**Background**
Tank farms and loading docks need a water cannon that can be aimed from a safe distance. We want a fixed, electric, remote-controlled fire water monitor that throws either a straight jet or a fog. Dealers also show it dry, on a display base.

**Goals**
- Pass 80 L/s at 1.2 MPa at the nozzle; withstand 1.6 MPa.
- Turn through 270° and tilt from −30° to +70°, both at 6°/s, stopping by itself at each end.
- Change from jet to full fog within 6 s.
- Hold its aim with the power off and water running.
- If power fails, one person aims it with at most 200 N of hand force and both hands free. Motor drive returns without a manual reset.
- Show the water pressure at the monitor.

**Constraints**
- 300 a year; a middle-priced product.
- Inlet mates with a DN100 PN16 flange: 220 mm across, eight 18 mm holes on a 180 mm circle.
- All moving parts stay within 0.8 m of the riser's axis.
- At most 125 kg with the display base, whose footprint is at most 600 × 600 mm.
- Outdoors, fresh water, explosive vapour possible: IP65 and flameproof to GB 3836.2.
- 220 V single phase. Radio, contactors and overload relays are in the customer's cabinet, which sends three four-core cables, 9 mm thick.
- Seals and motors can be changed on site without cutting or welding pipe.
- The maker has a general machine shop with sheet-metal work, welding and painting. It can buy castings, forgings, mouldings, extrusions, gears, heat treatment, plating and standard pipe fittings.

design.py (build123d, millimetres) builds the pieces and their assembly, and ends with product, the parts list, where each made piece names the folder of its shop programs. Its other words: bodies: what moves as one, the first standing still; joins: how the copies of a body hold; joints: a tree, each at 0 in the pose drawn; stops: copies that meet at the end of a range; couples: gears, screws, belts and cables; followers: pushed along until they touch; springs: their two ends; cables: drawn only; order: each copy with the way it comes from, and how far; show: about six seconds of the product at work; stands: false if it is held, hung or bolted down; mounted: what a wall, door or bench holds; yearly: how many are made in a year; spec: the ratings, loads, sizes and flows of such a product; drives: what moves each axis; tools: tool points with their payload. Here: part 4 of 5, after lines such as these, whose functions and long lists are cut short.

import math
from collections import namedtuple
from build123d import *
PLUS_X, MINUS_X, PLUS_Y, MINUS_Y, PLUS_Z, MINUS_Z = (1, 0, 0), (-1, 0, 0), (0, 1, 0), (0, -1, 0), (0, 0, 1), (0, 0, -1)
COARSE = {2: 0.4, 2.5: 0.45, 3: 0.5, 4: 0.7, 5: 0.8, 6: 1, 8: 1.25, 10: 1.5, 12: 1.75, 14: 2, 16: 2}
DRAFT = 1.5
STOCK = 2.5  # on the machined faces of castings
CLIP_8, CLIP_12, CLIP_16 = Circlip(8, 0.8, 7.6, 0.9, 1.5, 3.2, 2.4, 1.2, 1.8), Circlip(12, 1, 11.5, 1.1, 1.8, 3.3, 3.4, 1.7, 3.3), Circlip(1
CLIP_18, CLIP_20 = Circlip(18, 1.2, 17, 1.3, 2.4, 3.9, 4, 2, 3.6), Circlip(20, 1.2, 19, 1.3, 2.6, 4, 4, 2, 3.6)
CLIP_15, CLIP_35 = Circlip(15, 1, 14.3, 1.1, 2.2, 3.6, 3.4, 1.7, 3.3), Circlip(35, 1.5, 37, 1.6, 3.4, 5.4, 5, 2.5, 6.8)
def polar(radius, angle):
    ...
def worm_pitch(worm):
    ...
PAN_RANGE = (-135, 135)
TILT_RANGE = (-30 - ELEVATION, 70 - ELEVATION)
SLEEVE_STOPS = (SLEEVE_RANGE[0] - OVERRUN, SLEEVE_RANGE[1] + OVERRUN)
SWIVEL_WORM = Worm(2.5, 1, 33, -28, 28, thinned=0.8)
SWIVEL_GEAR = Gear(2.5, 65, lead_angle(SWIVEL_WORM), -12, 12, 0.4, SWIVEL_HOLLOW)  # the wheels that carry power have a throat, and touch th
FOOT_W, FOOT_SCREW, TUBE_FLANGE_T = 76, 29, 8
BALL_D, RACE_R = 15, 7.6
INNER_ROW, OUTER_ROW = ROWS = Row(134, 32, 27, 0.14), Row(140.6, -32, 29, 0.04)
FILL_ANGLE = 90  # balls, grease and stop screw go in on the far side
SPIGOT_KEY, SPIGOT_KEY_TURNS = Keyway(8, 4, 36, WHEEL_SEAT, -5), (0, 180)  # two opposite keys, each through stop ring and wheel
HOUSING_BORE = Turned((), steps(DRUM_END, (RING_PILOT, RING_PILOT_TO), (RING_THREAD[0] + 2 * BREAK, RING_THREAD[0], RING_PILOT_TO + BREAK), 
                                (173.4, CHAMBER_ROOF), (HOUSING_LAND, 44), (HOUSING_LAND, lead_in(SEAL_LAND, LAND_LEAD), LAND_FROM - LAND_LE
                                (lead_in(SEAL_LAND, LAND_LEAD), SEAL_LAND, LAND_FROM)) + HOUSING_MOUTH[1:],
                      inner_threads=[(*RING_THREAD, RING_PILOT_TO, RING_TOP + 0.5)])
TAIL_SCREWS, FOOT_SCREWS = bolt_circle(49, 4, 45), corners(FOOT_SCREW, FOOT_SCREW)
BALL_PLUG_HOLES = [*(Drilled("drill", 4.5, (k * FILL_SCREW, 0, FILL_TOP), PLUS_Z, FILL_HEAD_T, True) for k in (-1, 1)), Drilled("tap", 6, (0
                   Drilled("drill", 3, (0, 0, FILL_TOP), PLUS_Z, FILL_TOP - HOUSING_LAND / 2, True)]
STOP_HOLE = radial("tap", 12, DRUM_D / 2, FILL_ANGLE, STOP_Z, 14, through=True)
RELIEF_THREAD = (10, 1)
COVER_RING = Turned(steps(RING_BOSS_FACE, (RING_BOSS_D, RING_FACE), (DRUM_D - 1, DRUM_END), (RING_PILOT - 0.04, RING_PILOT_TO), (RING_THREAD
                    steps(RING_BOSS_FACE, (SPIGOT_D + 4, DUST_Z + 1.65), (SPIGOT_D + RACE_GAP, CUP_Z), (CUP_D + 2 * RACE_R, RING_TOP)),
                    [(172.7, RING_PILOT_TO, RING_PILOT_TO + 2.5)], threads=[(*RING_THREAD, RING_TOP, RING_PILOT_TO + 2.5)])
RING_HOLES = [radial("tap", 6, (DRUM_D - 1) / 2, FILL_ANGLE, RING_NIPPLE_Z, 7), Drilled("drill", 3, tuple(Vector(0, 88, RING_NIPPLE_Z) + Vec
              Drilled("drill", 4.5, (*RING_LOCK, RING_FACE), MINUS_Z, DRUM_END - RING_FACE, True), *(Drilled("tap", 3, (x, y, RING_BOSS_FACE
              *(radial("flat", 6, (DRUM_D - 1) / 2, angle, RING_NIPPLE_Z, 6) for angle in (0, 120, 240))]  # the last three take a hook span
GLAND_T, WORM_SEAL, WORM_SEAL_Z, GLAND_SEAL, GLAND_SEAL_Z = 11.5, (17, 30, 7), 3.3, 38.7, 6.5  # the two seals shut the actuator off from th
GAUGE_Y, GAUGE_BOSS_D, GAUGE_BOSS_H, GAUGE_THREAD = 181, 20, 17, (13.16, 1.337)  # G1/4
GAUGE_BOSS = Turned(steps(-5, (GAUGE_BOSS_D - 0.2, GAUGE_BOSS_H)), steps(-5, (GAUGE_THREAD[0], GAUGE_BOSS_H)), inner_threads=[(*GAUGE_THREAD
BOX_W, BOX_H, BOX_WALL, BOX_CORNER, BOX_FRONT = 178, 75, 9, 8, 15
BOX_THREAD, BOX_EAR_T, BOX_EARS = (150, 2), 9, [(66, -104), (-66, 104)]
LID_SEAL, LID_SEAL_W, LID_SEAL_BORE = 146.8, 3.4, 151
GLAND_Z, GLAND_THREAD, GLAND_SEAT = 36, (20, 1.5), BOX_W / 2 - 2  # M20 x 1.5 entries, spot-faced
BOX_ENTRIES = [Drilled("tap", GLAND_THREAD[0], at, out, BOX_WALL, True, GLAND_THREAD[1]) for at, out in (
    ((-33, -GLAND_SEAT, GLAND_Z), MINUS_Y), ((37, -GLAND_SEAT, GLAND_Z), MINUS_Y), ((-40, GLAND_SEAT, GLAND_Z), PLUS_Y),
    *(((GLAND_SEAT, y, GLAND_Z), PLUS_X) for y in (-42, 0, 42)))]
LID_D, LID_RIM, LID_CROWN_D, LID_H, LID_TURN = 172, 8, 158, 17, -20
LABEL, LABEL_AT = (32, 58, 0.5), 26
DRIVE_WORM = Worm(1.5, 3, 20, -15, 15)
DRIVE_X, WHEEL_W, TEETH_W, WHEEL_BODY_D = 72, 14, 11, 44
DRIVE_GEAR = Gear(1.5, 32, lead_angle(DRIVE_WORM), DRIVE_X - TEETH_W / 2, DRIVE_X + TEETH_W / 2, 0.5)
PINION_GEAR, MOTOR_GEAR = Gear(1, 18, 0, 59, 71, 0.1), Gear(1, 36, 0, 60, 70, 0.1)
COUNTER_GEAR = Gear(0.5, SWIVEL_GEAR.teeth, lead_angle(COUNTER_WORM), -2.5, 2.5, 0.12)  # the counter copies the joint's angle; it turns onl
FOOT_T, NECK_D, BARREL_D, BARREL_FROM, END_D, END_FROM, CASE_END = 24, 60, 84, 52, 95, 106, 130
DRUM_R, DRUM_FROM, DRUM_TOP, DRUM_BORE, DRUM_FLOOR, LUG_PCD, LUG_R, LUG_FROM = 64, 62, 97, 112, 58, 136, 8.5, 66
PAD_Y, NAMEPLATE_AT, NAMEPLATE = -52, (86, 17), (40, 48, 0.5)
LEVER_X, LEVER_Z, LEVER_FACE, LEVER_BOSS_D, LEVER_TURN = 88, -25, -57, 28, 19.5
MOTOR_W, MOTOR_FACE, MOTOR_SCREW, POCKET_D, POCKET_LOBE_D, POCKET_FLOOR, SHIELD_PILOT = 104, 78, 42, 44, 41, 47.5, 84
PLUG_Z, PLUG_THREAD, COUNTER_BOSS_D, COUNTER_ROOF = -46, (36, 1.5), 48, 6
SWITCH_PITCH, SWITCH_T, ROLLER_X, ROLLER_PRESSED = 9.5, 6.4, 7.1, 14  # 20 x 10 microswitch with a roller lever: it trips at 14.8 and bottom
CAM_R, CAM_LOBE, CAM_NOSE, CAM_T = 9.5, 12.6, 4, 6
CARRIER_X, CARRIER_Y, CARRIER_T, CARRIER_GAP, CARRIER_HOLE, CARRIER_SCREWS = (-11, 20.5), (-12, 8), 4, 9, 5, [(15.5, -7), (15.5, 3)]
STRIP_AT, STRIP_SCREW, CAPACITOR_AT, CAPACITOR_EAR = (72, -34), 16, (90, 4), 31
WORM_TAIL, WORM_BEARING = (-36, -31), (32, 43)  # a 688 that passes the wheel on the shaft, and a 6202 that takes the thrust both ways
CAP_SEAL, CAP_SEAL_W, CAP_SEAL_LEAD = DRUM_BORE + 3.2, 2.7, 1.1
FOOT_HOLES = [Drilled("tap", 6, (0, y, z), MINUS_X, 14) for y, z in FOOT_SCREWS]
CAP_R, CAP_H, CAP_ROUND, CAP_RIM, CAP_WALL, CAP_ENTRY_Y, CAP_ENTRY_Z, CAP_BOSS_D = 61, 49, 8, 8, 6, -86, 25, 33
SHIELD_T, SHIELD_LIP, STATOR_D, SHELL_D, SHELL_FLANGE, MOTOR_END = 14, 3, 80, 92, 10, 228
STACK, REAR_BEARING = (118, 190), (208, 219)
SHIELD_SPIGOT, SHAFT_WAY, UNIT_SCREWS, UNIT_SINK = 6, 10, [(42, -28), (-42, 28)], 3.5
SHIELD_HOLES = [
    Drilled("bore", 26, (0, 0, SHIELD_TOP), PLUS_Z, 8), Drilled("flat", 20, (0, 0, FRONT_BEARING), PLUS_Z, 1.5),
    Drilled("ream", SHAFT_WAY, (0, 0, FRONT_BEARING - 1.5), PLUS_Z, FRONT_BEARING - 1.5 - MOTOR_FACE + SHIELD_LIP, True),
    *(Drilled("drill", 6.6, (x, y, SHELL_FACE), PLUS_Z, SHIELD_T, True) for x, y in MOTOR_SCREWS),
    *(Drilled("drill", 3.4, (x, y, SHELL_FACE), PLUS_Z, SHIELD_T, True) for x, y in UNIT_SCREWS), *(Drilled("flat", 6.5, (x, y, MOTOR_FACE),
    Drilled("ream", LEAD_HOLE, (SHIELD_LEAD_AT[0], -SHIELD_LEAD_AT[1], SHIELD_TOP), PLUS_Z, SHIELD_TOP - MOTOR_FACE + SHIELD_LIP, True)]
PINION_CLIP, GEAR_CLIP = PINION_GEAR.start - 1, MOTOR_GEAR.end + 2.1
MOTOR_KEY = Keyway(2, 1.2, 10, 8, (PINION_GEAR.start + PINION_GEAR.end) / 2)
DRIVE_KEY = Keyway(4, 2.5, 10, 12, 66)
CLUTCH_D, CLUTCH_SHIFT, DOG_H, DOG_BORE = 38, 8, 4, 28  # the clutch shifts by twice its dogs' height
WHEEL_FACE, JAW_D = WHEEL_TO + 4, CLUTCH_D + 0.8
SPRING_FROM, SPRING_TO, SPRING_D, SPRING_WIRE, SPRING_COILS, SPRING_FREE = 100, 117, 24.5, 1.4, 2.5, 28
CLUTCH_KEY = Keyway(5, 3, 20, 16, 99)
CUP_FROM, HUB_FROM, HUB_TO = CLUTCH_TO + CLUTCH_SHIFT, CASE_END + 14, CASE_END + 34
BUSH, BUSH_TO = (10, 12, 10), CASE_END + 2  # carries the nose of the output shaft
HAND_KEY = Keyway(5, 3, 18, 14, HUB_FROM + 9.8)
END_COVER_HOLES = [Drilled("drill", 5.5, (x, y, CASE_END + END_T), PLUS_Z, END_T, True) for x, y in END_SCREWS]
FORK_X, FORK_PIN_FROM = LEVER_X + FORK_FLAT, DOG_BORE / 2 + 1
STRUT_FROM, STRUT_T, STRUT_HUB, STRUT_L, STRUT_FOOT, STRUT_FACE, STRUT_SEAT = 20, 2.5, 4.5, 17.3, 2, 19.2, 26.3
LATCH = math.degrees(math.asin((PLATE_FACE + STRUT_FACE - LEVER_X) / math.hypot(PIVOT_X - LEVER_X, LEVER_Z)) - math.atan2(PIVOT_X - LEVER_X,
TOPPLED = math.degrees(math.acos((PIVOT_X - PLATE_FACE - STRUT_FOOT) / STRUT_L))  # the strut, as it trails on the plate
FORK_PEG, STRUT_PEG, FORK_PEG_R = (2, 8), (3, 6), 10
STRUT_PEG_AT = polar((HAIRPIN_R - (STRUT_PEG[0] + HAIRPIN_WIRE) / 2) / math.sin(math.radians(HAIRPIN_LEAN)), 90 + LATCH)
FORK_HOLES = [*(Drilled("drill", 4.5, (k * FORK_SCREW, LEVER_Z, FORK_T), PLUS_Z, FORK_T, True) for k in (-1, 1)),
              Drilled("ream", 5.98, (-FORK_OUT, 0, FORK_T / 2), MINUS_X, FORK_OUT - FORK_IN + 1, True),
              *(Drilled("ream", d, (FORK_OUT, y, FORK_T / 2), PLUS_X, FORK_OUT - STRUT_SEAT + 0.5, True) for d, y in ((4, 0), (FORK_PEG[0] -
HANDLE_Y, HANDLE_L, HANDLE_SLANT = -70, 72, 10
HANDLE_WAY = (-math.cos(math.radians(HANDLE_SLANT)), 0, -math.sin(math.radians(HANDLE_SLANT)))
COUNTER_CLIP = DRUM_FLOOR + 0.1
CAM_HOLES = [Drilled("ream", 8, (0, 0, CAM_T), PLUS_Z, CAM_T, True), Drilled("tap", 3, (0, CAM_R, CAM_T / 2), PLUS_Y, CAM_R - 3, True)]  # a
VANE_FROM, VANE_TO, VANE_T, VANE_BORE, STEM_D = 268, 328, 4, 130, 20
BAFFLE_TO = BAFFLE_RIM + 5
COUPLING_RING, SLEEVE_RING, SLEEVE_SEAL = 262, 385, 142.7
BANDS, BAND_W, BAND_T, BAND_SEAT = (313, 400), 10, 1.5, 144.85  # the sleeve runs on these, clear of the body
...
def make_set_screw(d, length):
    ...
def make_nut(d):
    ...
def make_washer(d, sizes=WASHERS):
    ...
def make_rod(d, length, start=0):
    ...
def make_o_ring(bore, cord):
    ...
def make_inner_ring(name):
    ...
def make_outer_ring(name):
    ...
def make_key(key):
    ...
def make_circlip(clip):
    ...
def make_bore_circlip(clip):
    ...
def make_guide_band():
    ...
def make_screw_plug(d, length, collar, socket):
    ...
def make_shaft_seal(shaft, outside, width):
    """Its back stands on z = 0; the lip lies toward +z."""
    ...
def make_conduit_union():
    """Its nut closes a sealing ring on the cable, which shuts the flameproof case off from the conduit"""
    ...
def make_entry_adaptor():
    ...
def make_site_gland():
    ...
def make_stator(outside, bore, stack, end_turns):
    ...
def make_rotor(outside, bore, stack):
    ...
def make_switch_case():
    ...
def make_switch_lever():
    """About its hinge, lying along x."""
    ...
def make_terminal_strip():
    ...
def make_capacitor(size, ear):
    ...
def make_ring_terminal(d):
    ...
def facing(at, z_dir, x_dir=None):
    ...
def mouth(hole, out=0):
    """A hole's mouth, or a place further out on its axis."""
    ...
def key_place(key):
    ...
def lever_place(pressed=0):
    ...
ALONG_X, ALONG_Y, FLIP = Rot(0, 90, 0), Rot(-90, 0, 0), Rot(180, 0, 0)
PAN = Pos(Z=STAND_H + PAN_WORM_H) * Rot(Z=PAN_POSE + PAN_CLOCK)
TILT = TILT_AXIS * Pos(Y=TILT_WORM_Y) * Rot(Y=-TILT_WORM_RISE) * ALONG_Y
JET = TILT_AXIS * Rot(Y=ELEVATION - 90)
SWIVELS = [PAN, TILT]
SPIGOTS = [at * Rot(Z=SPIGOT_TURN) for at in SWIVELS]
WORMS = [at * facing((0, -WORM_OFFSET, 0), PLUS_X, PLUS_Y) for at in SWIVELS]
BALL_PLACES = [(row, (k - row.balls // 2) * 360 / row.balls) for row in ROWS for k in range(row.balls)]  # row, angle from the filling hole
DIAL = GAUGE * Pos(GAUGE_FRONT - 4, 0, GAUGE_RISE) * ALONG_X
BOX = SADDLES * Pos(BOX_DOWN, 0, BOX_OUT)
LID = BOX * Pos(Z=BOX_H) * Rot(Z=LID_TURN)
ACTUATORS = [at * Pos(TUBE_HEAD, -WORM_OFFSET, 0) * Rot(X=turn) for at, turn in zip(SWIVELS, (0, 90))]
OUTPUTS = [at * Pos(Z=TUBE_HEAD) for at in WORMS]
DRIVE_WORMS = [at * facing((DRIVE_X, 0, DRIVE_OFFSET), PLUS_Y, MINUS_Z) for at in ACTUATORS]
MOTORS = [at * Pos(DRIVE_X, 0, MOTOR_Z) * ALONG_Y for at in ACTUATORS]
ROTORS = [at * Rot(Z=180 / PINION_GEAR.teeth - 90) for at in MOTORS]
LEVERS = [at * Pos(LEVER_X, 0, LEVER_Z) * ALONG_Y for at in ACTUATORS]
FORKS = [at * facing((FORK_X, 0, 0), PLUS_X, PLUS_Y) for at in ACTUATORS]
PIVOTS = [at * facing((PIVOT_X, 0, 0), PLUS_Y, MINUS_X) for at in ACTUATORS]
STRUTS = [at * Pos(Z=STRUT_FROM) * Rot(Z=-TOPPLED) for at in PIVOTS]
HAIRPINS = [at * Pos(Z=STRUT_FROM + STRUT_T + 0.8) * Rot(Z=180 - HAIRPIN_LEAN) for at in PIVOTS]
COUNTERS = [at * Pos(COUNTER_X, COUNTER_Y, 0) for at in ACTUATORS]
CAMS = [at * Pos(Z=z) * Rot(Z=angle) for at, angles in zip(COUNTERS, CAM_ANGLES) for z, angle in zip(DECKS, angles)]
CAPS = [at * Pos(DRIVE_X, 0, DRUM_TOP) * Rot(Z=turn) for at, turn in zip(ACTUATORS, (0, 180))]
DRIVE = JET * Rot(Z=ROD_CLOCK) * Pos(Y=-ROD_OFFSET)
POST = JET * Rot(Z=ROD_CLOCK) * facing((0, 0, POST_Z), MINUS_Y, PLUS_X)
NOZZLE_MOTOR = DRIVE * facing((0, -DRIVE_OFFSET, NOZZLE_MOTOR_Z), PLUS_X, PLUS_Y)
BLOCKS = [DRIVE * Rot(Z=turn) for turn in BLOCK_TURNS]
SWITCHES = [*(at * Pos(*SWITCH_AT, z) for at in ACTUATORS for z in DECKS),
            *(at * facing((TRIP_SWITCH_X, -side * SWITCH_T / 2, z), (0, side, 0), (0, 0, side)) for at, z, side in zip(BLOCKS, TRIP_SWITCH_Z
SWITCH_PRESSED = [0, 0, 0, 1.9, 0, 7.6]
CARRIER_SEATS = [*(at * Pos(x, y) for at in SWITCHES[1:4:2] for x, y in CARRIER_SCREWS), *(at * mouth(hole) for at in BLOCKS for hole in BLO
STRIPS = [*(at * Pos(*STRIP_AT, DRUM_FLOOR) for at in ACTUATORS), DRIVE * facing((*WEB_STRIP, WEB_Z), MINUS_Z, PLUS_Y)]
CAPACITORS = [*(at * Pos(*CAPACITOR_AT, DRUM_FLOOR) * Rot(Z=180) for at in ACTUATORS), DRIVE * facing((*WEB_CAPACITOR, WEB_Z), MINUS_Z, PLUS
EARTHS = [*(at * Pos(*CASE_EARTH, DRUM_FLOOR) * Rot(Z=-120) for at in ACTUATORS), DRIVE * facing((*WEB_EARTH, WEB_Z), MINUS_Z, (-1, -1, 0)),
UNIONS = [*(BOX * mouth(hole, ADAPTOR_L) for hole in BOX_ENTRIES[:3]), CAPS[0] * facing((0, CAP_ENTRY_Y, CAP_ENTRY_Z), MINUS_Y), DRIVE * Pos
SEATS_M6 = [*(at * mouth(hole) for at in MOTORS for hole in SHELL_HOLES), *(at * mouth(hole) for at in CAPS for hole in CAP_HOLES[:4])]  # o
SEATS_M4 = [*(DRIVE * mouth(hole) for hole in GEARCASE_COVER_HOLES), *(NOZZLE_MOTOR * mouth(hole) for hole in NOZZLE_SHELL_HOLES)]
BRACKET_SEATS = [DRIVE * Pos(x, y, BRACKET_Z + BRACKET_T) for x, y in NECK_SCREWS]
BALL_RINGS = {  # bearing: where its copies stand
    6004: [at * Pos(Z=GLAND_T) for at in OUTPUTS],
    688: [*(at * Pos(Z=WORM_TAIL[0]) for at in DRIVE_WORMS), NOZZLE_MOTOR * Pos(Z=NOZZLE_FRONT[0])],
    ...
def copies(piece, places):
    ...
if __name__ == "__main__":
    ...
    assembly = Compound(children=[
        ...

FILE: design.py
        LID * make_box_cover(),  # Box cover-1
        LID * Pos(Z=-LID_SEAL_W / 2) * make_o_ring(LID_SEAL, 2.5),  # Cover seal-1
        LID * Pos(LABEL_AT, 0, LID_H) * make_box_label(),  # Box label-1
        *copies(make_entry_adaptor(), [BOX * mouth(hole) for hole in BOX_ENTRIES[:3]]),  # Entry adaptor
        *copies(make_site_gland(), [BOX * mouth(hole) for hole in BOX_ENTRIES[3:]]),  # Site gland
        *copies(make_conduit_union(), UNIONS),  # Conduit union
        *copies(make_actuator_case(), ACTUATORS),  # Actuator case
        *copies(make_cap_screw(6, 20), [at * Pos(x, y, -TUBE_FLANGE_T) * FLIP for at in OUTPUTS for x, y in FOOT_SCREWS if x < 0]),  # Foot screw
        *copies(make_rod(6, 27, -27), [at * Pos(x, y, -15) * FLIP for at in OUTPUTS for x, y in FOOT_SCREWS if x > 0]),  # Foot stud
        *copies(make_nut(6), [at * Pos(x, y, -TUBE_FLANGE_T) * FLIP for at in OUTPUTS for x, y in FOOT_SCREWS if x > 0]),  # Foot nut
        *copies(make_output_shaft(), OUTPUTS),  # Output shaft
        *copies(make_circlip(CLIP_20), [at * Pos(Z=GLAND_T - CLIP_20.thickness) for at in OUTPUTS]),  # Bearing circlip
        *copies(make_drive_wheel(), OUTPUTS),  # Drive wheel
        *copies(make_strut_plate(), OUTPUTS),  # Strut plate
        *copies(make_circlip(CLIP_18), [at * Pos(Z=WHEEL_FACE + 0.15) for at in OUTPUTS]),  # Wheel circlip
        *copies(make_key(CLUTCH_KEY), [at * key_place(CLUTCH_KEY) for at in OUTPUTS]),  # Clutch key
        *copies(make_clutch(), OUTPUTS),  # Clutch
        *copies(make_clutch_spring(), [at * Pos(Z=SPRING_FROM) for at in OUTPUTS]),  # Clutch spring
        *copies(tube(25, 16, 1), [at * Pos(Z=SPRING_TO) for at in OUTPUTS]),  # Spring seat
        *copies(make_circlip(CLIP_16), [at * Pos(Z=SPRING_TO + 1.05) for at in OUTPUTS]),  # Spring circlip
        *copies(make_fork(), FORKS),  # Fork
        *copies(make_rod(6, 16), [at * Pos(Z=-FORK_PIN_FROM) * FLIP for at in PIVOTS]),  # Fork pin
        *copies(make_rod(*FORK_PEG), [at * Pos(0, FORK_PEG_R, STRUT_FROM + STRUT_T + 0.4) for at in PIVOTS]),  # Fork peg
        *copies(make_strut_pin(), PIVOTS),  # Strut pin
        *copies(make_strut(), STRUTS),  # Strut
        *copies(make_rod(*STRUT_PEG), [at * Pos(*STRUT_PEG_AT) for at in STRUTS]),  # Strut peg
        *copies(make_strut_spring(), HAIRPINS),  # Strut spring
        *copies(make_lever_shaft(), LEVERS),  # Lever shaft
        *copies(make_o_ring(7.5, 1.5), [at * Pos(Z=LEVER_FACE + 7) for at in LEVERS]),  # Lever seal
        *copies(make_lever_handle(), [at * facing((0, 0, HANDLE_Y), HANDLE_WAY) for at in LEVERS]),  # Lever handle
        *copies(make_cap_screw(4, 14), [at * mouth(hole) for at in FORKS for hole in FORK_HOLES[:2]]),  # Fork screw
        *copies(make_handwheel_shaft(), OUTPUTS),  # Handwheel shaft
        *copies(tube(BUSH[1], BUSH[0], BUSH[2]), [at * Pos(Z=BUSH_TO - BUSH[2]) for at in OUTPUTS]),  # Pilot bush
        *copies(make_o_ring(16.7, 2), [at * Pos(Z=CASE_END + 5.35) for at in OUTPUTS]),  # Handwheel seal
        *copies(make_end_cover(), OUTPUTS),  # End cover
        *copies(make_cap_screw(5, 16), [at * mouth(hole) for at in OUTPUTS for hole in END_COVER_HOLES]),  # End screw
        *copies(make_key(HAND_KEY), [at * key_place(HAND_KEY) for at in OUTPUTS]),  # Handwheel key
        *copies(make_handwheel(), OUTPUTS),  # Handwheel
        *copies(make_washer(10), [at * Pos(Z=HUB_TO) for at in OUTPUTS]),  # Handwheel washer
        *copies(make_nut(10), [at * Pos(Z=HUB_TO + 2) for at in OUTPUTS]),  # Handwheel nut
        *copies(make_drive_worm(), DRIVE_WORMS),  # Drive worm
        *copies(make_circlip(CLIP_15), [at * Pos(Z=WORM_BEARING[1] + 0.05) for at in DRIVE_WORMS]),  # Worm circlip
        *copies(make_bore_circlip(CLIP_35), [at * Pos(Z=WORM_BEARING[1] + 0.05) for at in DRIVE_WORMS]),  # Bore circlip
        *copies(make_key(DRIVE_KEY), [at * key_place(DRIVE_KEY) for at in DRIVE_WORMS]),  # Gear key
        *copies(make_spur_gear(), DRIVE_WORMS),  # Spur gear
        *copies(make_circlip(CLIP_12), [at * Pos(Z=GEAR_CLIP) for at in DRIVE_WORMS]),  # Gear circlip
        *copies(make_motor_shield(), MOTORS),  # Motor shield
        *copies(make_lead_bush(), [at * mouth(SHIELD_HOLES[-1]) for at in MOTORS]),  # Lead bush
        *copies(make_cap_screw(3, 16), [at * Pos(x, y, MOTOR_FACE + UNIT_SINK) * FLIP for at in MOTORS for x, y in UNIT_SCREWS]),  # Shield screw
        *copies(make_motor_shaft(), ROTORS),  # Motor shaft
        *copies(make_key(MOTOR_KEY), [at * key_place(MOTOR_KEY) for at in ROTORS]),  # Pinion key
        *copies(make_pinion(), ROTORS),  # Pinion
        *copies(make_circlip(CLIP_8), [at * Pos(Z=PINION_CLIP + 0.1) for at in ROTORS]),  # Pinion circlip
        *copies(make_rotor(45.4, 16, STACK), MOTORS),  # Rotor
        *copies(make_stator(STATOR_D, 46, STACK, 15), MOTORS),  # Stator
        *copies(make_motor_shell(), MOTORS),  # Motor shell
        *copies(make_washer(6, TOOTHED), SEATS_M6),  # Toothed washer M6
        *copies(make_cap_screw(6, 35), [at * Pos(Z=TOOTHED[6][2]) for at in SEATS_M6[:8]]),  # Motor screw
        *copies(make_counter_shaft(), COUNTERS),  # Counter shaft
        *copies(make_circlip(CLIP_8), [at * Pos(Z=COUNTER_CLIP + 0.05) for at in COUNTERS]),  # Counter circlip
        *copies(make_counter_wheel(), [at * Rot(Z=-90 + k * 90 / COUNTER_GEAR.teeth) for k, at in enumerate(COUNTERS)]),  # Counter wheel

        *copies(make_screw_plug(PLUG_THREAD[0], 14, (42, 5), (19, 10)), [at * Pos(Z=PLUG_Z) * FLIP for at in COUNTERS]),  # Counter plug
        *copies(make_cam(), CAMS),  # Cam
        *copies(make_set_screw(3, 5), [at * mouth(CAM_HOLES[1], 5 + 7.95 / 2 - CAM_R) for at in CAMS]),  # Cam screw
        *copies(make_switch_case(), SWITCHES),  # Limit switch
        *copies(make_switch_lever(), [at * lever_place(pressed) for at, pressed in zip(SWITCHES, SWITCH_PRESSED)]),  # Switch lever
        *copies(make_switch_carrier(), [at * Pos(Z=-CARRIER_T) for at in SWITCHES[:4]]),  # Switch carrier
        *copies(make_cap_screw(2, 10), [at * Pos(k * SWITCH_PITCH / 2, 0, SWITCH_T) for at in SWITCHES[:4] for k in (-1, 1)]),  # Switch screw
        *copies(tube(7, 3.2, CARRIER_GAP), [at * Pos(x, y) for at in SWITCHES[:4:2] for x, y in CARRIER_SCREWS]),  # Carrier spacer
        *copies(make_washer(3), CARRIER_SEATS),  # Carrier washer
        *copies(make_cap_screw(3, 25), [at * Pos(Z=WASHERS[3][2]) for at in CARRIER_SEATS[:4]]),  # Carrier screw
        *copies(make_terminal_strip(), STRIPS),  # Terminal strip
        *copies(make_cap_screw(2.5, 12), [at * Pos(k * STRIP_SCREW, 0, STRIP_H) for at in STRIPS for k in (-1, 1)]),  # Strip screw
        *copies(make_capacitor(CAPACITOR, CAPACITOR_EAR), CAPACITORS[:2]),  # Capacitor
        CAPACITORS[2] * make_capacitor(SMALL_CAPACITOR, SMALL_CAPACITOR_EAR),  # Nozzle capacitor-1
        *copies(make_cap_screw(4, 8), [at * Pos(ear, 0, 2.5) for at, ear in zip(CAPACITORS, (CAPACITOR_EAR, CAPACITOR_EAR, SMALL_CAPACITOR_EAR))]),  # Capacitor screw
        *copies(make_ring_terminal(4), EARTHS),  # Earth terminal
        *copies(make_washer(4, TOOTHED), [*(at * Pos(Z=0.8) for at in EARTHS), *SEATS_M4]),  # Toothed washer M4
        *copies(make_cap_screw(4, 6), [at * Pos(Z=1.3) for at in EARTHS]),  # Earth screw
        *copies(make_actuator_cap(), CAPS),  # Actuator cap
        *copies(make_o_ring(DRUM_BORE, 2), [at * Pos(Z=-CAP_SEAL_W / 2) for at in CAPS]),  # Cap seal
        *copies(make_cap_screw(6, 20), [at * Pos(Z=TOOTHED[6][2]) for at in SEATS_M6[8:]]),  # Cap screw
        *copies(make_cap_label(), [at * Pos(-30, 0, CAP_H) for at in CAPS]),  # Cap label
        *copies(make_nameplate(), [*(at * facing((NAMEPLATE_AT[0], PAD_Y, NAMEPLATE_AT[1]), MINUS_Y, PLUS_X) for at in ACTUATORS),
                                   DRIVE * Pos(NOZZLE_NAMEPLATE_AT[0], NOZZLE_PAD_Y, GEARCASE_SEAM - STOCK) * Rot(X=-DRAFT) * facing((0, 0, NOZZLE_NAMEPLATE_AT[1] - GEARCASE_SEAM + STOCK), MINUS_Y, PLUS_Z)]),  # Nameplate
        JET * make_outlet_pipe(),  # Outlet pipe-1
        JET * make_nozzle_coupling(),  # Nozzle coupling-1
        *copies(make_cap_screw(4, 10), [JET * mouth(hole, 10 - hole.depth) for hole in LOCK_HOLES]),  # Lock screw
        JET * Pos(Z=COUPLING_RING) * make_o_ring(125.1, 3),  # Coupling seal-1
        JET * make_stem(),  # Stem-1
        *copies(make_vane(), [JET * Rot(Z=45 + 90 * k) * Pos(Y=VANE_T / 2) * Rot(X=90) for k in range(4)]),  # Vane
        JET * make_nozzle_body(),  # Nozzle body-1
        JET * make_baffle(),  # Baffle-1
        JET * Pos(Z=BAFFLE_TO) * make_nut(16),  # Baffle nut-1
        JET * Pos(Z=SLEEVE_RING) * make_o_ring(SLEEVE_SEAL, 3),  # Sleeve seal-1
        *copies(make_guide_band(), [JET * Pos(Z=z) for z in BANDS]),  # Guide band
        JET * Rot(Z=ROD_CLOCK) * make_sleeve(),  # Sleeve-1
        POST * make_sleeve_post(),  # Sleeve post-1
        POST * Pos(Z=POST_END) * make_washer(8),  # Post washer-1
        POST * Pos(Z=POST_END + WASHERS[8][2]) * make_cap_screw(8, 50),  # Post screw-1
        DRIVE * Pos(Z=BRACKET_Z) * make_drive_bracket(),  # Drive bracket-1
        *copies(make_washer(6), BRACKET_SEATS),  # Bracket washer
        *copies(make_cap_screw(6, 20), [at * Pos(Z=WASHERS[6][2]) for at in BRACKET_SEATS]),  # Bracket screw
        DRIVE * make_nozzle_gearcase(),  # Nozzle gearcase-1
        DRIVE * make_gearcase_cover(),  # Gearcase cover-1
        *copies(make_cap_screw(4, 12), [at * Pos(Z=TOOTHED[4][2]) for at in SEATS_M4[:4]]),  # Gearcase screw
        DRIVE * make_guide_tube(),  # Guide tube-1
        DRIVE * Pos(Z=ROD_SEAL_Z) * make_o_ring(24.5, 2),  # Rod seal-1
        DRIVE * make_push_rod(),  # Push rod-1
        DRIVE * make_rod_nut(),  # Rod nut-1
        DRIVE * make_lead_screw(),  # Lead screw-1
        DRIVE * make_stop_collar(),  # Stop collar-1
        DRIVE * mouth(COLLAR_HOLE, COLLAR_T) * make_cap_screw(6, 16),  # Collar screw-1
        DRIVE * Pos(Z=WEB_SEAL_Z) * make_o_ring(WEB_SEAL, 1.5),  # Screw seal-1
        DRIVE * key_place(SCREW_KEY) * make_key(SCREW_KEY),  # Screw key-1
        DRIVE * make_nozzle_wheel(),  # Nozzle wheel-1
        DRIVE * Pos(Z=NOZZLE_GEAR.start) * FLIP * make_nut(10),  # Wheel nut-1
        DRIVE * Pos(Z=TRIP_Z) * make_trip_nut(),  # Trip nut-1
        NOZZLE_MOTOR * make_nozzle_motor_shaft(),  # Nozzle motor shaft-1
        NOZZLE_MOTOR * make_rotor(31.5, 12, NOZZLE_STACK),  # Nozzle rotor-1
        NOZZLE_MOTOR * make_stator(NOZZLE_STATOR_D, 32, NOZZLE_STACK, 9),  # Nozzle stator-1
        NOZZLE_MOTOR * make_nozzle_motor_shell(),  # Nozzle motor shell-1
        NOZZLE_MOTOR * make_nozzle_motor_shield(),  # Nozzle motor shield-1
        NOZZLE_MOTOR * Pos(Z=NOZZLE_SEAL_Z) * make_shaft_seal(*NOZZLE_SEAL),  # Motor seal-1
        NOZZLE_MOTOR * Pos(Z=HUB_SEAL_Z) * make_o_ring(HUB_SEAL, 2),  # Shield seal-1
        *copies(make_cap_screw(4, 16), [at * Pos(Z=TOOTHED[4][2]) for at in SEATS_M4[4:]]),  # Shell screw
        DRIVE * make_switch_bracket(),  # Switch bracket-1
        *copies(make_cap_screw(4, 10), [DRIVE * mouth(hole) for hole in WEB_HOLES[:4]]),  # Web screw
        DRIVE * Pos(TRIP_GUIDE_X, 0, WEB_SEAT) * FLIP * make_rod(*TRIP_GUIDE),  # Trip guide-1
        *copies(make_switch_block(), BLOCKS),  # Switch block
        *copies(make_cap_screw(3, 40), [at * Pos(Z=WASHERS[3][2]) for at in CARRIER_SEATS[4:]]),  # Block screw
        *copies(make_cap_screw(2, 10), [at * mouth(hole, SWITCH_T) for k, at in enumerate(BLOCKS) for hole in BLOCK_HOLES[2 + k:4 + k]]),  # Trip switch screw
        *copies(make_inner_ring(6004), BALL_RINGS[6004]),  # Inner ring 6004
        *copies(make_outer_ring(6004), BALL_RINGS[6004]),  # Outer ring 6004
        *copies(make_inner_ring(688), BALL_RINGS[688]),  # Inner ring 688
        *copies(make_outer_ring(688), BALL_RINGS[688]),  # Outer ring 688
        *copies(make_inner_ring(608), BALL_RINGS[608]),  # Inner ring 608
        *copies(make_outer_ring(608), BALL_RINGS[608]),  # Outer ring 608
        *copies(make_inner_ring(6000), BALL_RINGS[6000]),  # Inner ring 6000
        *copies(make_outer_ring(6000), BALL_RINGS[6000]),  # Outer ring 6000
        *copies(make_inner_ring(6202), BALL_RINGS[6202]),  # Inner ring 6202
        *copies(make_outer_ring(6202), BALL_RINGS[6202]),  # Outer ring 6202
        *copies(make_inner_ring(6001), BALL_RINGS[6001]),  # Inner ring 6001
        *copies(make_outer_ring(6001), BALL_RINGS[6001]),  # Outer ring 6001
    ])


# ================================================================ the product
def point(frame, *at):
    return [round(v, 3) for v in (frame * Pos(*at)).position] if at else [round(v, 3) for v in frame.position]


def way(frame, along=PLUS_Z):
    return [round(v, 6) for v in (frame * Pos(*along)).position - frame.position]


def named(name, count=1, unit=0):
    """The copies of a piece in one of the like units, which has `count` of them."""
    return [f"{name}-{unit * count + k + 1}" for k in range(count)]


def of(unit, *names):
    """Copies in one of the like units: a name for one copy, (name, count) for several."""
    return [copy for name in names for copy in named(*((name, 1) if isinstance(name, str) else name), unit)]


def thread(male, d, pitch, start, end):
    return {"male": male, "d": d, "pitch": pitch, "from": list(start), "to": list(end)}


def threads(piece=None, drilled=()):
    listed = [thread(male, d, pitch, (0, 0, a), (0, 0, b)) for male, rows in ((True, piece.threads), (False, piece.inner_threads)) for d, pitch, a, b in rows] if piece else []
    return listed + [thread(False, h.d, hole_pitch(h), h.at, Vector(h.at) - Vector(h.out) * h.depth) for h in drilled if h.kind == "tap"]


RED, GREY, BLACK, BLACKED = "#d8101c paint", "#cfcdc6 paint", "#141416 paint", "blackened steel"
SS, A356, AL, S355, C45, CRMO, BRONZE, BRASS = "stainless steel 304", "aluminium A356", "aluminium 6061-T6", "structural steel S355", "steel C45", "alloy steel 42CrMo4", "phosphor bronze", "brass C360"
PHENOLIC = "phenolic laminate"
MADE = {  # piece: material, finish, threads
    "Plinth": ("mild steel S235", BLACK), "Floor foot": ("mild steel S235", BLACK), "Dust retainer": (SS, RED), "Inlet flange": (SS, RED), "Pan spigot": (SS, RED), "Tilt spigot": (SS, RED), "Swivel housing": (SS, RED, threads(HOUSING_BORE)), "Cover ring": (SS, RED, threads(COVER_RING, RING_HOLES)),
    "Swivel wheel": (BRONZE, "bronze"), "Swivel worm": (CRMO, BLACKED), "Tail cap": (SS, RED), "Gland ring": (SS, "stainless steel"), "Loop flange": (SS, RED),
    "Top pipe": (SS, RED), "Outlet pipe": (SS, RED), "Gauge boss": (SS, RED, threads(GAUGE_BOSS)), "Saddle": (SS, RED), "Box plate": (SS, RED),
    "Junction box": (A356, GREY, [thread(False, *BOX_THREAD, (0, 0, BOX_H - LID_SEAL_W), (0, 0, BOX_H - BOX_FRONT)), *threads(drilled=BOX_ENTRIES)]),
    "Box cover": (A356, GREY, [thread(True, *BOX_THREAD, (0, 0, -BOX_FRONT), (0, 0, -LID_SEAL_W))]), "Box label": ("aluminium 5052-H32", "#3a3a3c anodised aluminium"), "Terminal board": ("FR4", "green"),
    "Actuator case": (A356, RED, threads(drilled=FOOT_HOLES)), "Actuator cap": (A356, RED), "Motor shield": (AL, RED), "Motor shell": (A356, RED), "End cover": (AL, RED), "Handwheel": (A356, RED),
    "Nameplate": (SS, "#7d7a70 stainless steel"), "Cap label": (SS, "stainless steel"), "Output shaft": (CRMO, BLACKED), "Drive wheel": (BRONZE, "bronze"), "Clutch": (CRMO, "bright steel"),
    "Clutch spring": ("spring steel", "bright steel"), "Fork": (S355, "phosphated steel"), "Lever shaft": (CRMO, RED), "Lever handle": (CRMO, RED),
    "Handwheel shaft": ("stainless steel 303", "stainless steel"), "Drive worm": (CRMO, "bright steel"), "Spur gear": (CRMO, "bright steel"), "Pinion": (CRMO, "bright steel"), "Motor shaft": (C45, "bright steel"),
    "Counter shaft": (BRONZE, "bronze"), "Counter wheel": (BRASS, "brass"), "Cam": ("brass C260", "brass"),
    "Nozzle coupling": (SS, RED, threads(COUPLING)), "Nozzle body": (AL, "#141416 anodised aluminium", threads(NOZZLE_BODY)), "Sleeve": (AL, BLACK),
    "Stem": (SS, "stainless steel", threads(STEM)), "Vane": (SS, "stainless steel"), "Baffle": (SS, "stainless steel", threads(BAFFLE)), "Sleeve post": ("stainless steel 303", BLACK),
    "Drive bracket": (SS, RED), "Nozzle gearcase": (A356, RED), "Gearcase cover": (A356, RED), "Guide tube": ("stainless steel 303", RED), "Push rod": (BRASS, "brass", threads(PUSH_ROD)),
    "Rod nut": (BRONZE, "bronze", threads(ROD_NUT)), "Lead screw": (CRMO, "bright steel", threads(LEAD_SCREW)), "Nozzle wheel": (BRONZE, "bronze"), "Trip nut": (BRASS, "brass", threads(TRIP_NUT)),
    "Nozzle motor shaft": (CRMO, BLACKED), "Nozzle motor shell": (A356, RED), "Switch bracket": (S355, "zinc steel"),
    "Pan stop ring": (S355, "phosphated steel"), "Tilt stop ring": (S355, "phosphated steel"), "Thrust ring": ("acetal (POM)", "white plastic"),
    "Strut": (CRMO, "bright steel"), "Strut pin": (CRMO, "bright steel"), "Strut plate": (CRMO, "bright steel"), "Strut spring": ("spring steel", "bright steel"),
    "Switch carrier": (PHENOLIC, "brown plastic"), "Switch block": (PHENOLIC, "brown plastic"), "Lead bush": (BRASS, "brass"), "Stop collar": (CRMO, "bright steel"),
    "Ball plug": (SS, RED, threads(drilled=BALL_PLUG_HOLES)), "Nozzle motor shield": (AL, "aluminium")}
PAINTED_SCREWS = {"Oil plug": "ISO7380 M5x6", "Lock screw": "ISO4762 M4x10", "Tail screw": "ISO4762 M5x16", "Foot screw": "ISO4762 M6x20",
                  "Foot stud": "ROD M6x27", "Foot nut": "ISO4032 M6", "End screw": "ISO4762 M5x16", "Handwheel washer": "ISO7089 M10", "Handwheel nut": "ISO4032 M10", "Motor screw": "ISO4762 M6x35",
                  "Cap screw": "ISO4762 M6x20", "Bracket screw": "ISO4762 M6x20", "Bracket washer": "ISO7089 M6", "Shell screw": "ISO4762 M4x16", "Plug screw": "ISO4762 M4x12"}
PLAIN_PARTS = {"Base bolt": "ISO4017 M12x45", "Base nut": "ISO4032 M12", "Ball": f"BALL {BALL_D}", "Box bolt": "ISO4017 M8x25", "Box nut": "ISO4032 M8",
               "Board screw": "ISO4762 M3x6", "Fork pin": "ISO2338 6x16", "Fork screw": "ISO4762 M4x14", "Cam screw": "ISO4026 M3x5", "Switch screw": "ISO4762 M2x10", "Strip screw": "ISO4762 M2.5x12",
               "Capacitor screw": "ISO4762 M4x8", "Earth screw": "ISO4762 M4x6", "Baffle nut": "ISO4035 M16x1.5", "Post screw": "ISO4762 M8x50", "Gearcase screw": "ISO4762 M4x12", "Wheel nut": "ISO4032 M10",
               "Web screw": "ISO4762 M4x10", "Trip switch screw": "ISO4762 M2x10", "Housing screw": "ISO4762 M6x55", "Fork peg": "ISO2338 2x8", "Strut peg": "ISO2338 3x6", "Trip guide": "ISO2338 4x40",
               "Carrier screw": "ISO4762 M3x25", "Block screw": "ISO4762 M3x40", "Carrier washer": "ISO7089 M3", "Collar screw": "ISO4762 M6x16", "Post washer": "ISO7089 M8",
               "Shield screw": "ISO4762 M3x16", "Bar screw": "ISO4762 M4x20", "Bonding screw": "ISO4017 M6x12", "Bonding washer": "ISO7089 M6",
               "Retainer screw": "ISO4762 M3x8", "Ring screw": "ISO4762 M4x16"}
O_RINGS = {"Swivel seal": "119.4x4", "Dust seal": "139x2.5", "Cover seal": "146.8x2.5", "Lever seal": "7.5x1.5", "Handwheel seal": "16.7x2", "Coupling seal": "125.1x3", "Sleeve seal": "142.7x3",
           "Cap seal": "112x2", "Rod seal": "24.5x2", "Flange seal": "125.7x2.5", "Gland seal": "38.7x2", "Screw seal": "6x1.5", "Grease seal": "119.4x4", "Plug seal": "14.7x2", "Shield seal": "26.7x2"}
KEYS = {"Wheel key": SPIGOT_KEY, "Clutch key": CLUTCH_KEY, "Handwheel key": HAND_KEY, "Gear key": DRIVE_KEY, "Pinion key": MOTOR_KEY, "Screw key": SCREW_KEY}
CIRCLIPS = {"Bearing circlip": CLIP_20, "Wheel circlip": CLIP_18, "Spring circlip": CLIP_16, "Gear circlip": CLIP_12, "Pinion circlip": CLIP_8, "Counter circlip": CLIP_8, "Worm circlip": CLIP_15}
ENTRY_THREAD = thread(True, *GLAND_THREAD, (0, 0, 0), (0, 0, -ENTRY_THREAD_L))
MOTOR = "frameless induction motor 80 x 72, 220 V single phase, 180 W, 1400 rpm, 1.2 N m, short-time duty, with thermal cut-out"
SMALL_MOTOR = "frameless induction motor 56 x 40, 220 V single phase, 60 W, 2800 rpm, 0.2 N m, short-time duty, with thermal cut-out"
TAPER, SWITCH, DIAL_GAUGE = "taper roller bearing 30203, 17 x 40 x 13.25", "subminiature microswitch with lever, roller, 20 x 10, 5 A 250 V, solder", "pressure gauge 50, stainless case, 0 to 25 bar, G1/4 below"
UNITS = {  # piece: name as sold, material, finish, grams, threads
    "Elbow": ("butt-weld elbow 90 degrees, short radius, DN125, 133 x 4, GB/T 12459", SS, RED, 2570),
    "Taper bearing cup": (TAPER, "bearing steel 100Cr6", "ground steel", 25), "Taper bearing cone": (TAPER, "bearing steel 100Cr6", "ground steel", 50),
    "Grease nipple": ("stainless cone grease nipple, M6 x 1", SS, RED, 3, [thread(True, 6, 1, (0, 0, 0), (0, 0, -5.5))]),
    "Gauge": (DIAL_GAUGE, SS, "chrome", 110, [thread(True, *GAUGE_THREAD, (0, 0, 0), (0, 0, -11))]), "Gauge dial": (DIAL_GAUGE, "aluminium", "white paint", 2), "Gauge pointer": (DIAL_GAUGE, "aluminium", "black paint", 0.2),
    "Entry adaptor": ("flameproof cable entry adaptor M20 x 1.5, with sealing ring", "brass", GREY, 50, [ENTRY_THREAD, thread(False, *GLAND_THREAD, (0, 0, ADAPTOR_L), (0, 0, ADAPTOR_L - ENTRY_THREAD_L - 1))]),
    "Site gland": ("flameproof cable gland M20 x 1.5, cable 7 to 12 mm, with clamp", "brass", GREY, 90, [ENTRY_THREAD]),
    "Conduit union": ("flameproof conduit union M20 x 1.5, with sealing ring for cable 5 to 8 mm and crimped ferrule", "zinc steel", "#b8b08a zinc steel", 110, [ENTRY_THREAD]),
    "Counter plug": ("screw plug DIN908 M36x1.5, hexagon socket 19", "zinc steel", RED, 135, [thread(True, *PLUG_THREAD, (0, 0, 0), (0, 0, -14))]),
    "Pilot bush": ("wrapped bronze bush with PTFE lining, ISO 3547, 10 x 12 x 10", BRONZE, "bronze", 3),
    "Toothed washer M4": ("toothed lock washer DIN 6797 A 4.3", SS, "stainless steel", 0.1), "Toothed washer M6": ("toothed lock washer DIN 6797 A 6.4", SS, "stainless steel", 0.3),
    "Base washer": ("hardened washer EN 14399-6 M12, 13 x 24 x 3, 300 HV, galvanised", C45, "zinc steel", 7),  # it bridges the flange's 18 mm hole
    "Spring seat": ("shim washer 16 x 25 x 1", "spring steel", "bright steel", 2), "Worm shim": ("shim ring 28 x 40 x 1, steel, DIN 988", "spring steel", "bright steel", 5),
    "Stop screw": ("set screw with dog point ISO 4028 M12 x 20, steel 45H, zinc flake", CRMO, RED, 13, [thread(True, 12, COARSE[12], (0, 0, 0), (0, 0, -12.25))]),
    "Relief valve": ("stainless grease relief valve, M10 x 1, opens at 0.35 bar", SS, "stainless steel", 7, [thread(True, *RELIEF_THREAD, (0, 0, 0), (0, 0, -6))]),
    "Worm seal": ("rotary shaft seal 17 x 30 x 7, type A, nbr", "rubber NBR", "black rubber", 7), "Motor seal": ("rotary shaft seal 15 x 26 x 7, type A, nbr", "rubber NBR", "black rubber", 5),
    "Earth bar": ("brass earth bar 8 x 12, 8 ways to 6 mm2, with clamping screws", BRASS, "brass", 50),
    "Guide band": ("guide band 10 x 1.5, PTFE with bronze, cut to 450", "PTFE", "brown plastic", 20),
    "Carrier spacer": ("nylon spacer 3.2 x 7 x 9", "pa6", "white plastic", 0.3),
    "Bore circlip": ("bore circlip DIN 472 35 x 1.5, groove 37 x 1.6", "spring steel", "blackened spring steel", 4),
    "Stator": (MOTOR, "electrical steel M400-50A", "copper", 1900), "Rotor": (MOTOR, "electrical steel M400-50A", "bright steel", 720),

    "Nozzle stator": (SMALL_MOTOR, "electrical steel M400-50A", "copper", 520), "Nozzle rotor": (SMALL_MOTOR, "electrical steel M400-50A", "bright steel", 190),
    "Limit switch": (SWITCH, "pbt", "black plastic", 1.6), "Switch lever": (SWITCH, "stainless steel 301", "stainless steel", 0.25),
    "Terminal strip": ("screw terminal strip, 6 poles, 2.5 mm2, 450 V, 24 A", "pa6", "white plastic", 13), "Earth terminal": ("bare ring terminal 1.5 mm2, M4", "copper", "tin", 0.7),
    "Capacitor": ("run capacitor 8 uF 450 V, 50 x 37 x 25, leads", "pbt", "black plastic", 55), "Nozzle capacitor": ("run capacitor 2.5 uF 450 V, 37 x 28 x 17, leads", "pbt", "black plastic", 22)}
pieces = {name: {"folder": name.lower().replace(" ", "_"), **dict(zip(("material", "finish", "threads"), row))} for name, row in MADE.items()}
pieces |= {name: {"bought": size, "material": SS, "finish": RED} for name, size in PAINTED_SCREWS.items()}
pieces |= {name: {"bought": size, "material": SS, "finish": "stainless steel"} for name, size in PLAIN_PARTS.items()}
pieces |= {name: {"bought": f"ORING {size}", "material": "rubber NBR"} for name, size in O_RINGS.items()}
pieces |= {name: {"bought": f"parallel key DIN6885 A {k.width} x {min(k.width, 7)} x {k.length}, steel C45", "material": C45, "finish": "bright steel"} for name, k in KEYS.items()}
pieces |= {name: {"bought": f"shaft circlip DIN 471 {c.d} x {c.thickness}, groove {c.groove} x {c.slot}", "material": "spring steel", "finish": "blackened spring steel", "flexible": True} for name, c in CIRCLIPS.items()}
pieces |= {f"{ring} ring {name}": {"bought": f"BEARING {name}"} for name in BEARINGS for ring in ("Inner", "Outer")}
pieces |= {name: dict(zip(("bought", "material", "finish", "grams", "threads"), row)) for name, row in UNITS.items()}
pieces["Ball"]["material"] = "stainless steel 420"  # hardened; they roll in races cut straight into spigot and housing, as in any such swivel
for name in ("Guide band", "Bore circlip", "Strut spring"):
    pieces[name]["flexible"] = True

# ---------------------------------------------------------------- links and joints
AXES, STOP_RINGS = ("pan", "tilt"), ("Pan stop ring-1", "Tilt stop ring-1")
SWITCH_JOINTS = [f"{axis} switch {k}" for axis in (*AXES, "sleeve") for k in (1, 2)]


def spigot_side(k):
    return [STOP_RINGS[k], *of(k, ("Wheel key", len(SPIGOT_KEY_TURNS)), "Swivel wheel", "Swivel seal", "Grease seal")]


def housing_side(k):
    """All of a swivel and its actuator that stands still on the loop."""
    return of(k, "Swivel housing", ("Ball", len(BALL_PLACES)), "Ball plug", "Plug seal", ("Plug screw", 2), "Relief valve", "Stop screw", "Cover ring", "Ring screw", "Dust seal", ("Dust retainer", 2), ("Retainer screw", 6), ("Taper bearing cup", 2), "Worm shim", "Tail cap", ("Tail screw", 4), "Gland ring",
              "Worm seal", "Gland seal", ("Grease nipple", 2), "Loop flange", ("Housing screw", 12), "Flange seal", "Thrust ring", "Actuator case", ("Foot screw", 2), ("Foot stud", 2), ("Foot nut", 2),
              "End cover", ("End screw", 4), "Motor shield", "Stator", "Lead bush", ("Shield screw", 2), "Motor shell", ("Motor screw", 4), "Counter plug", ("Switch carrier", 2), ("Switch screw", 4), ("Carrier spacer", 2),
              ("Carrier washer", 2), ("Carrier screw", 2), "Capacitor", "Actuator cap", "Cap seal", ("Cap screw", 4), ("Toothed washer M6", 8), "Cap label",
              "Bore circlip", "Outer ring 6004", "Outer ring 6000", ("Outer ring 6202", 2)) + every_drive(k)


def every_drive(k):
    return of(k, ("Limit switch", 2), "Terminal strip", ("Strip screw", 2), "Capacitor screw", "Earth terminal", "Toothed washer M4", "Earth screw", "Nameplate", "Oil plug", "Outer ring 688")


bodies = {
    "base": of(0, "Plinth", ("Floor foot", 4), "Inlet flange", ("Base bolt", 4), ("Base washer", 8), ("Base nut", 4), "Pan spigot") + spigot_side(0),
    "loop": housing_side(0) + housing_side(1) + ["Earth terminal-4", "Toothed washer M4-4", "Earth screw-4", "Conduit union-6"] + of(
        0, ("Elbow", 3), "Top pipe", "Gauge boss", "Gauge", "Gauge dial", ("Saddle", 2), "Box plate", "Junction box", ("Box bolt", 2), ("Box nut", 2), "Terminal board", ("Board screw", 4),
        "Earth bar", ("Bar screw", 2), ("Bonding washer", 2), "Bonding screw", "Box cover", "Cover seal", "Box label", ("Entry adaptor", 3), ("Site gland", 3), ("Conduit union", 4)),
    "barrel": spigot_side(1) + every_drive(2) + ["Elbow-4", "Conduit union-5"] + named("Toothed washer M4", 12)[4:] + named("Carrier washer", 4, 1) + of(
        0, "Tilt spigot", "Outlet pipe", "Nozzle coupling", ("Lock screw", 6), "Coupling seal", "Stem", ("Vane", 4), "Nozzle body", "Baffle", "Baffle nut", "Sleeve seal", ("Guide band", 2), "Drive bracket",
        ("Bracket screw", 4), ("Bracket washer", 4), "Nozzle gearcase", "Rod seal", "Gearcase cover", ("Gearcase screw", 4), "Guide tube", "Nozzle stator", "Nozzle motor shell", ("Shell screw", 4),
        "Nozzle motor shield", "Motor seal", "Shield seal", "Switch bracket", ("Web screw", 4), "Trip guide", ("Switch block", 2), ("Block screw", 4), ("Trip switch screw", 4), "Nozzle capacitor", ("Outer ring 6001", 2), "Outer ring 608"),
    "sleeve": of(0, "Sleeve", "Sleeve post", "Post washer", "Post screw"),
    "push rod": of(0, "Push rod", "Rod nut"),
    "lead screw": of(0, "Lead screw", "Stop collar", "Collar screw", "Screw seal", "Screw key", "Nozzle wheel", "Wheel nut", ("Inner ring 6001", 2)),
    "sleeve rotor": of(0, "Nozzle motor shaft", "Nozzle rotor", "Inner ring 608") + ["Inner ring 688-3"],
    "trip nut": ["Trip nut-1"],
    "pointer": ["Gauge pointer-1"],
    **{name: named("Switch lever", 1, k) for k, name in enumerate(SWITCH_JOINTS)}}


def joint(name, on, frame, kind="hinge", moves=None, **more):
    return {"name": name, "type": kind, "on": on, "moves": moves or name, "at": point(frame), "axis": way(frame), **more}


joints = [joint("pan", "base", PAN, moves="loop", range=PAN_RANGE), joint("tilt", "loop", TILT, moves="barrel", range=TILT_RANGE), joint("sleeve", "barrel", JET * Pos(Z=POST_Z), "slide", range=SLEEVE_STOPS),
          joint("push rod", "barrel", DRIVE * Pos(Z=ROD_FROM), "slide", range=SLEEVE_STOPS), joint("lead screw", "barrel", DRIVE * Pos(Z=SCREW_BEARINGS)), joint("sleeve rotor", "barrel", NOZZLE_MOTOR),
          joint("trip nut", "barrel", DRIVE * Pos(Z=TRIP_Z), "slide", range=[end * TRIP_TRAVEL for end in SLEEVE_STOPS]),
          joint("pointer", "loop", DIAL * FLIP, range=[0, 270], holds_by="load"),
          *(joint(name, "loop" if k < 4 else "barrel", SWITCHES[k] * Pos(*LEVER_HINGE) * FLIP, range=[-SWITCH_PRESSED[k], LEVER_TRAVEL - SWITCH_PRESSED[k]]) for k, name in enumerate(SWITCH_JOINTS))]
WORM_RATIO = DRIVE_GEAR.teeth / DRIVE_WORM.starts
couples = [{"follows": "push rod", "drive": "sleeve", "ratio": 1, "between": ["Push rod-1", "Sleeve post-1"]},
           {"follows": "lead screw", "drive": "push rod", "ratio": -360 / SCREW_THREAD[1], "between": ["Lead screw-1", "Rod nut-1"]},
           {"follows": "trip nut", "drive": "lead screw", "ratio": -TRIP_THREAD[1] / 360, "between": ["Trip nut-1", "Lead screw-1"]},
           {"follows": "sleeve rotor", "drive": "lead screw", "ratio": -WORM_RATIO, "between": ["Nozzle motor shaft-1", "Nozzle wheel-1"]}]
followers = [{"joint": name, "between": [f"Switch lever-{k + 1}", f"Cam-{k + 1}" if k < 4 else "Trip nut-1"], "toward": -1} for k, name in enumerate(SWITCH_JOINTS)]
# Limit switches end each range at both ends. Hard stops lie OVERRUN beyond them, and are met only by handwheel or if a switch fails.
stops, springs = [{"joint": "push rod", "at": end, "between": ["Rod nut-1", stop]} for end, stop in zip(SLEEVE_STOPS, ("Guide tube-1", "Stop collar-1"))], []
# "glue" on a thread or a round seat is anaerobic locking compound; the stop screws and all other screws go in with its medium grade, which lets go cold. Flat joints, entry threads and the cover rings' threads get non-setting sealing compound.
joins = [["Pan spigot-1", "Inlet flange-1", "weld"], ["Loop flange-1", "Elbow-1", "weld"], ["Elbow-1", "Top pipe-1", "weld"], ["Top pipe-1", "Elbow-2", "weld"], ["Elbow-2", "Elbow-3", "weld"],  # TIG, argon backed
         ["Elbow-3", "Loop flange-2", "weld"], ["Gauge boss-1", "Top pipe-1", "weld"], ["Tilt spigot-1", "Elbow-4", "weld"], ["Elbow-4", "Outlet pipe-1", "weld"], ["Outlet pipe-1", "Nozzle coupling-1", "weld"],
         *([foot, "Plinth-1", "weld"] for foot in named("Floor foot", 4)), ["Drive bracket-1", "Outlet pipe-1", "weld"], *([saddle, other, "weld"] for saddle in named("Saddle", 2) for other in ("Top pipe-1", "Box plate-1")), *([vane, "Stem-1", "weld"] for vane in named("Vane", 4)),
         ["Gauge-1", "Gauge boss-1", "glue"], ["Rod nut-1", "Push rod-1", "glue"], ["Wheel nut-1", "Lead screw-1", "glue"], ["Post screw-1", "Sleeve-1", "glue"], ["Collar screw-1", "Lead screw-1", "glue"],
         ["Box label-1", "Box cover-1", "glue"], ["Nameplate-3", "Nozzle gearcase-1", "glue"], ["Nozzle rotor-1", "Nozzle motor shaft-1", "press"], ["Nozzle stator-1", "Nozzle motor shell-1", "press"],
         ["Trip guide-1", "Switch bracket-1", "press"], ["Nozzle motor shield-1", "Nozzle motor shell-1", "press"], ["Motor seal-1", "Nozzle motor shield-1", "press"],
         *([ring, "Nozzle motor shaft-1", "press"] for ring in ("Inner ring 608-1", "Inner ring 688-3")),
         *([ring, "Lead screw-1", "press"] for ring in named("Inner ring 6001", 2))]  # the outer rings slide into H7 seats
for k, axis in enumerate(AXES):
    bodies |= {
        f"{axis} worm": of(k, "Swivel worm", ("Taper bearing cone", 2), "Output shaft", "Inner ring 6004", "Bearing circlip", "Wheel circlip", "Clutch key", "Spring seat", "Spring circlip", "Clutch spring"),
        f"{axis} clutch": of(k, "Clutch"),
        f"{axis} drive wheel": of(k, "Drive wheel", "Strut plate"),
        f"{axis} lever": of(k, "Lever shaft", "Lever seal", "Lever handle", "Fork", "Fork pin", "Fork peg", "Strut pin", "Strut spring", ("Fork screw", 2)),
        f"{axis} strut": of(k, "Strut", "Strut peg"),
        f"{axis} handwheel": of(k, "Handwheel shaft", "Pilot bush", "Handwheel seal", "Handwheel key", "Handwheel", "Handwheel washer", "Handwheel nut"),
        f"{axis} drive worm": of(k, "Drive worm", "Gear key", "Spur gear", "Gear circlip", "Worm circlip", "Inner ring 688") + [f"Inner ring 6202-{2 * k + 2}"],
        f"{axis} rotor": of(k, "Motor shaft", "Pinion key", "Pinion", "Pinion circlip", "Rotor", "Inner ring 6000") + [f"Inner ring 6202-{2 * k + 1}"],
        f"{axis} counter": of(k, "Counter shaft", "Counter circlip", "Counter wheel", ("Cam", 2), ("Cam screw", 2))}
    joints += [joint(f"{axis} worm", "loop", WORMS[k]), joint(f"{axis} clutch", f"{axis} worm", OUTPUTS[k] * Pos(Z=SPRING_FROM), "slide", range=[0, CLUTCH_SHIFT]),
               joint(f"{axis} lever", "loop", LEVERS[k], range=[0, LEVER_TURN], holds_by=of(k, "Strut", "Strut plate")),
               joint(f"{axis} strut", f"{axis} lever", PIVOTS[k] * Pos(Z=STRUT_FROM), range=[0, TOPPLED - LATCH]),
               joint(f"{axis} handwheel", "loop", OUTPUTS[k] * Pos(Z=CASE_END)),
               joint(f"{axis} drive wheel", "loop", OUTPUTS[k] * Pos(Z=DRIVE_X)), joint(f"{axis} drive worm", "loop", DRIVE_WORMS[k]),
               joint(f"{axis} rotor", "loop", MOTORS[k] * Pos(Z=STACK[0])), joint(f"{axis} counter", "loop", COUNTERS[k])]
    couples += [{"follows": f"{axis} worm", "drive": axis, "ratio": (1, -1)[k] * SWIVEL_GEAR.teeth, "between": of(k, "Swivel worm", "Swivel wheel")},
                {"follows": f"{axis} drive wheel", "drive": f"{axis} worm", "ratio": 1, "between": of(k, "Drive wheel", "Clutch")},  # the dogs; with the lever up they drive from the handwheel instead
                {"follows": f"{axis} drive worm", "drive": f"{axis} drive wheel", "ratio": WORM_RATIO, "between": of(k, "Drive worm", "Drive wheel")},
                {"follows": f"{axis} rotor", "drive": f"{axis} drive worm", "ratio": -MOTOR_GEAR.teeth / PINION_GEAR.teeth, "between": of(k, "Pinion", "Spur gear")},
                {"follows": f"{axis} clutch", "drive": f"{axis} lever", "ratio": CLUTCH_SHIFT / LEVER_TURN, "between": [f"Clutch-{k + 1}", f"Fork pin-{k + 1}"]},
                {"follows": f"{axis} counter", "drive": f"{axis} worm", "ratio": -1 / COUNTER_GEAR.teeth, "between": of(k, "Counter wheel", "Output shaft")}]
    springs.append({"copy": f"Clutch spring-{k + 1}", "from": [f"{axis} clutch", point(OUTPUTS[k], 0, 0, SPRING_FROM)], "to": [f"{axis} worm", point(OUTPUTS[k], 0, 0, SPRING_TO)]})
    springs.append({"copy": f"Strut spring-{k + 1}", **{end: [f"{axis} {body}", point(HAIRPINS[k], *tip)] for end, body, tip in zip(("from", "to"), ("lever", "strut"), hairpin_ends())}})
    followers.append({"joint": f"{axis} strut", "between": of(k, "Strut", "Strut plate"), "toward": 1})
    joins += [[hub, ("Pan spigot-1", "Tilt spigot-1")[k], "press"] for hub in (STOP_RINGS[k], f"Swivel wheel-{k + 1}")]
    joins += [[*of(k, "Nameplate", "Actuator case"), "glue"], [*of(k, "Cap label", "Actuator cap"), "glue"]]
    joins += [[*of(k, "Stop screw", "Swivel housing"), "glue"]]
    joins += [[*of(k, a, b), "glue"] for a, b in (("Lead bush", "Motor shield"), ("Lever handle", "Lever shaft"), ("Counter wheel", "Counter shaft"), ("Handwheel nut", "Handwheel shaft"))]
    joins += [[screw, f"Lever shaft-{k + 1}", "glue"] for screw in named("Fork screw", 2, k)]
    joins += [[*of(k, a, b), "press"] for a, b in (("Inner ring 6004", "Output shaft"), ("Rotor", "Motor shaft"), ("Stator", "Motor shell"), ("Inner ring 6000", "Motor shaft"), ("Inner ring 688", "Drive worm"),
                                                   ("Pilot bush", "Handwheel shaft"), ("Worm seal", "Gland ring"), ("Strut plate", "Drive wheel"), ("Fork pin", "Fork"), ("Fork peg", "Fork"), ("Strut pin", "Fork"), ("Strut peg", "Strut"))]
    joins += [[copy, f"{host}-{k + 1}", "press"] for name, hosts in (("Taper bearing cone", ["Swivel worm"] * 2), ("Inner ring 6202", ["Motor shaft", "Drive worm"])) for copy, host in zip(named(name, 2, k), hosts)]


# ---------------------------------------------------------------- order of assembly
# Threaded pieces are screwed along their moves. Each cover ring hangs loose on its spigot until the balls are in, and caps and covers are tightened only after wiring
def put(what, frame=None, along=PLUS_Z, travel=40, **more):
    """One step: these copies come from `along` in that frame."""
    return {"put": [what] if isinstance(what, str) else what, **({"from": way(frame, along), "travel": travel} if frame else {}), **more}


def group(name, *steps_of_group):
    return {"group": name, "steps": list(steps_of_group)}


def bearing(name, number):
    return [f"Inner ring {name}-{number}", f"Outer ring {name}-{number}"]


def balls(k, row):
    """The balls of a row with their angles, the furthest from the filling hole first."""
    return sorted(((ball, angle) for ball, (own, angle) in zip(named("Ball", len(BALL_PLACES), k), BALL_PLACES) if own == row), key=lambda ball: -abs(ball[1]))


def spigot_steps(k, weldment):
    """The outer row is stuck into its race with grease, and the cover ring is drawn up over it."""
    at, ring = SWIVELS[k], [*of(k, "Cover ring", "Dust seal"), f"Grease nipple-{2 * k + 2}", *of(k, ("Dust retainer", 2), ("Retainer screw", 6))]
    return [
        group(f"{AXES[k]} cover ring", put(ring[0]), put(ring[1], at, MINUS_Z, 12), *(put(retainer, at, MINUS_Z, 10) for retainer in ring[3:5]), put(ring[5:], at, MINUS_Z, 12), put(ring[2], at, PLUS_Y, 10)),
        group(f"{AXES[k]} ball plug", put(of(k, "Ball plug")), put(of(k, "Plug seal"), at, MINUS_Y, 20), put(f"Grease nipple-{2 * k + 1}", at, PLUS_Y, 10)),
        group(f"{AXES[k]} spigot", *weldment, put(f"@{AXES[k]} cover ring", at, travel=120),
              *(put(ball, at, (*polar(1, FILL_ANGLE + angle), 0), 40, aside={copy: way(at, (0, 0, -16.5)) for copy in ring}) for ball, angle in balls(k, OUTER_ROW)),
              *(put(key, path=[way(SPIGOTS[k] * Rot(Z=turn), move) for move in ((7.5, 0, 0), (0, 0, 10), (15, 0, 0))]) for key, turn in zip(named("Wheel key", len(SPIGOT_KEY_TURNS), k), SPIGOT_KEY_TURNS)),
              put(STOP_RINGS[k], at, travel=95), put(of(k, "Swivel wheel"), at, travel=85),
              put(of(k, "Grease seal"), at, travel=22), put(of(k, "Swivel seal"), at, travel=12))]


def swivel_steps(k):
    """With the spigot in its housing: the inner row, each ball rolled round to its place, then the worm."""
    at, worm = SWIVELS[k], WORMS[k]
    return [put(of(k, "Ring screw"), at, MINUS_Z, 20), *(put(ball, at, PLUS_Y, 45, **({"turn": {"at": point(at), "axis": way(at), "angle": -angle}} if angle else {})) for ball, angle in balls(k, INNER_ROW)),
            put(f"@{AXES[k]} ball plug", at, PLUS_Y, 35), put(of(k, ("Plug screw", 2)), at, PLUS_Y, 20), put(of(k, "Stop screw"), at, STOP_HOLE.out, 30), put(of(k, "Relief valve"), at, PLUS_Y, 10),
            put(of(k, "Oil plug"), at, MINUS_Y, 10),
            put(of(k, "Swivel worm"), worm, travel=190, lead=worm_pitch(SWIVEL_WORM), at=point(worm)),
            *(put([f"Taper bearing cup-{2 * k + n}", f"Taper bearing cone-{2 * k + n}"], worm, side, 30) for n, side in ((1, MINUS_Z), (2, PLUS_Z)))]


def housing_steps(k):
    """With the loop welded: a housing is screwed to its flange from inside."""
    at = SWIVELS[k]
    return [put(of(k, "Flange seal"), at, MINUS_Z, 10), put(of(k, "Swivel housing"), at, MINUS_Z, 10), put(of(k, ("Housing screw", 12)), at, MINUS_Z, 120), put(of(k, "Thrust ring"), at, MINUS_Z, 110)]


def wiring_steps(k, frame, along):
    return [put(of(k, "Terminal strip"), frame, along), put(of(k, ("Strip screw", 2)), frame, along), *(put(copy, frame, along) for copy in of(k, "Earth terminal", "Toothed washer M4", "Earth screw"))]


def switch(number):
    return [f"Limit switch-{number}", f"Switch lever-{number}"]
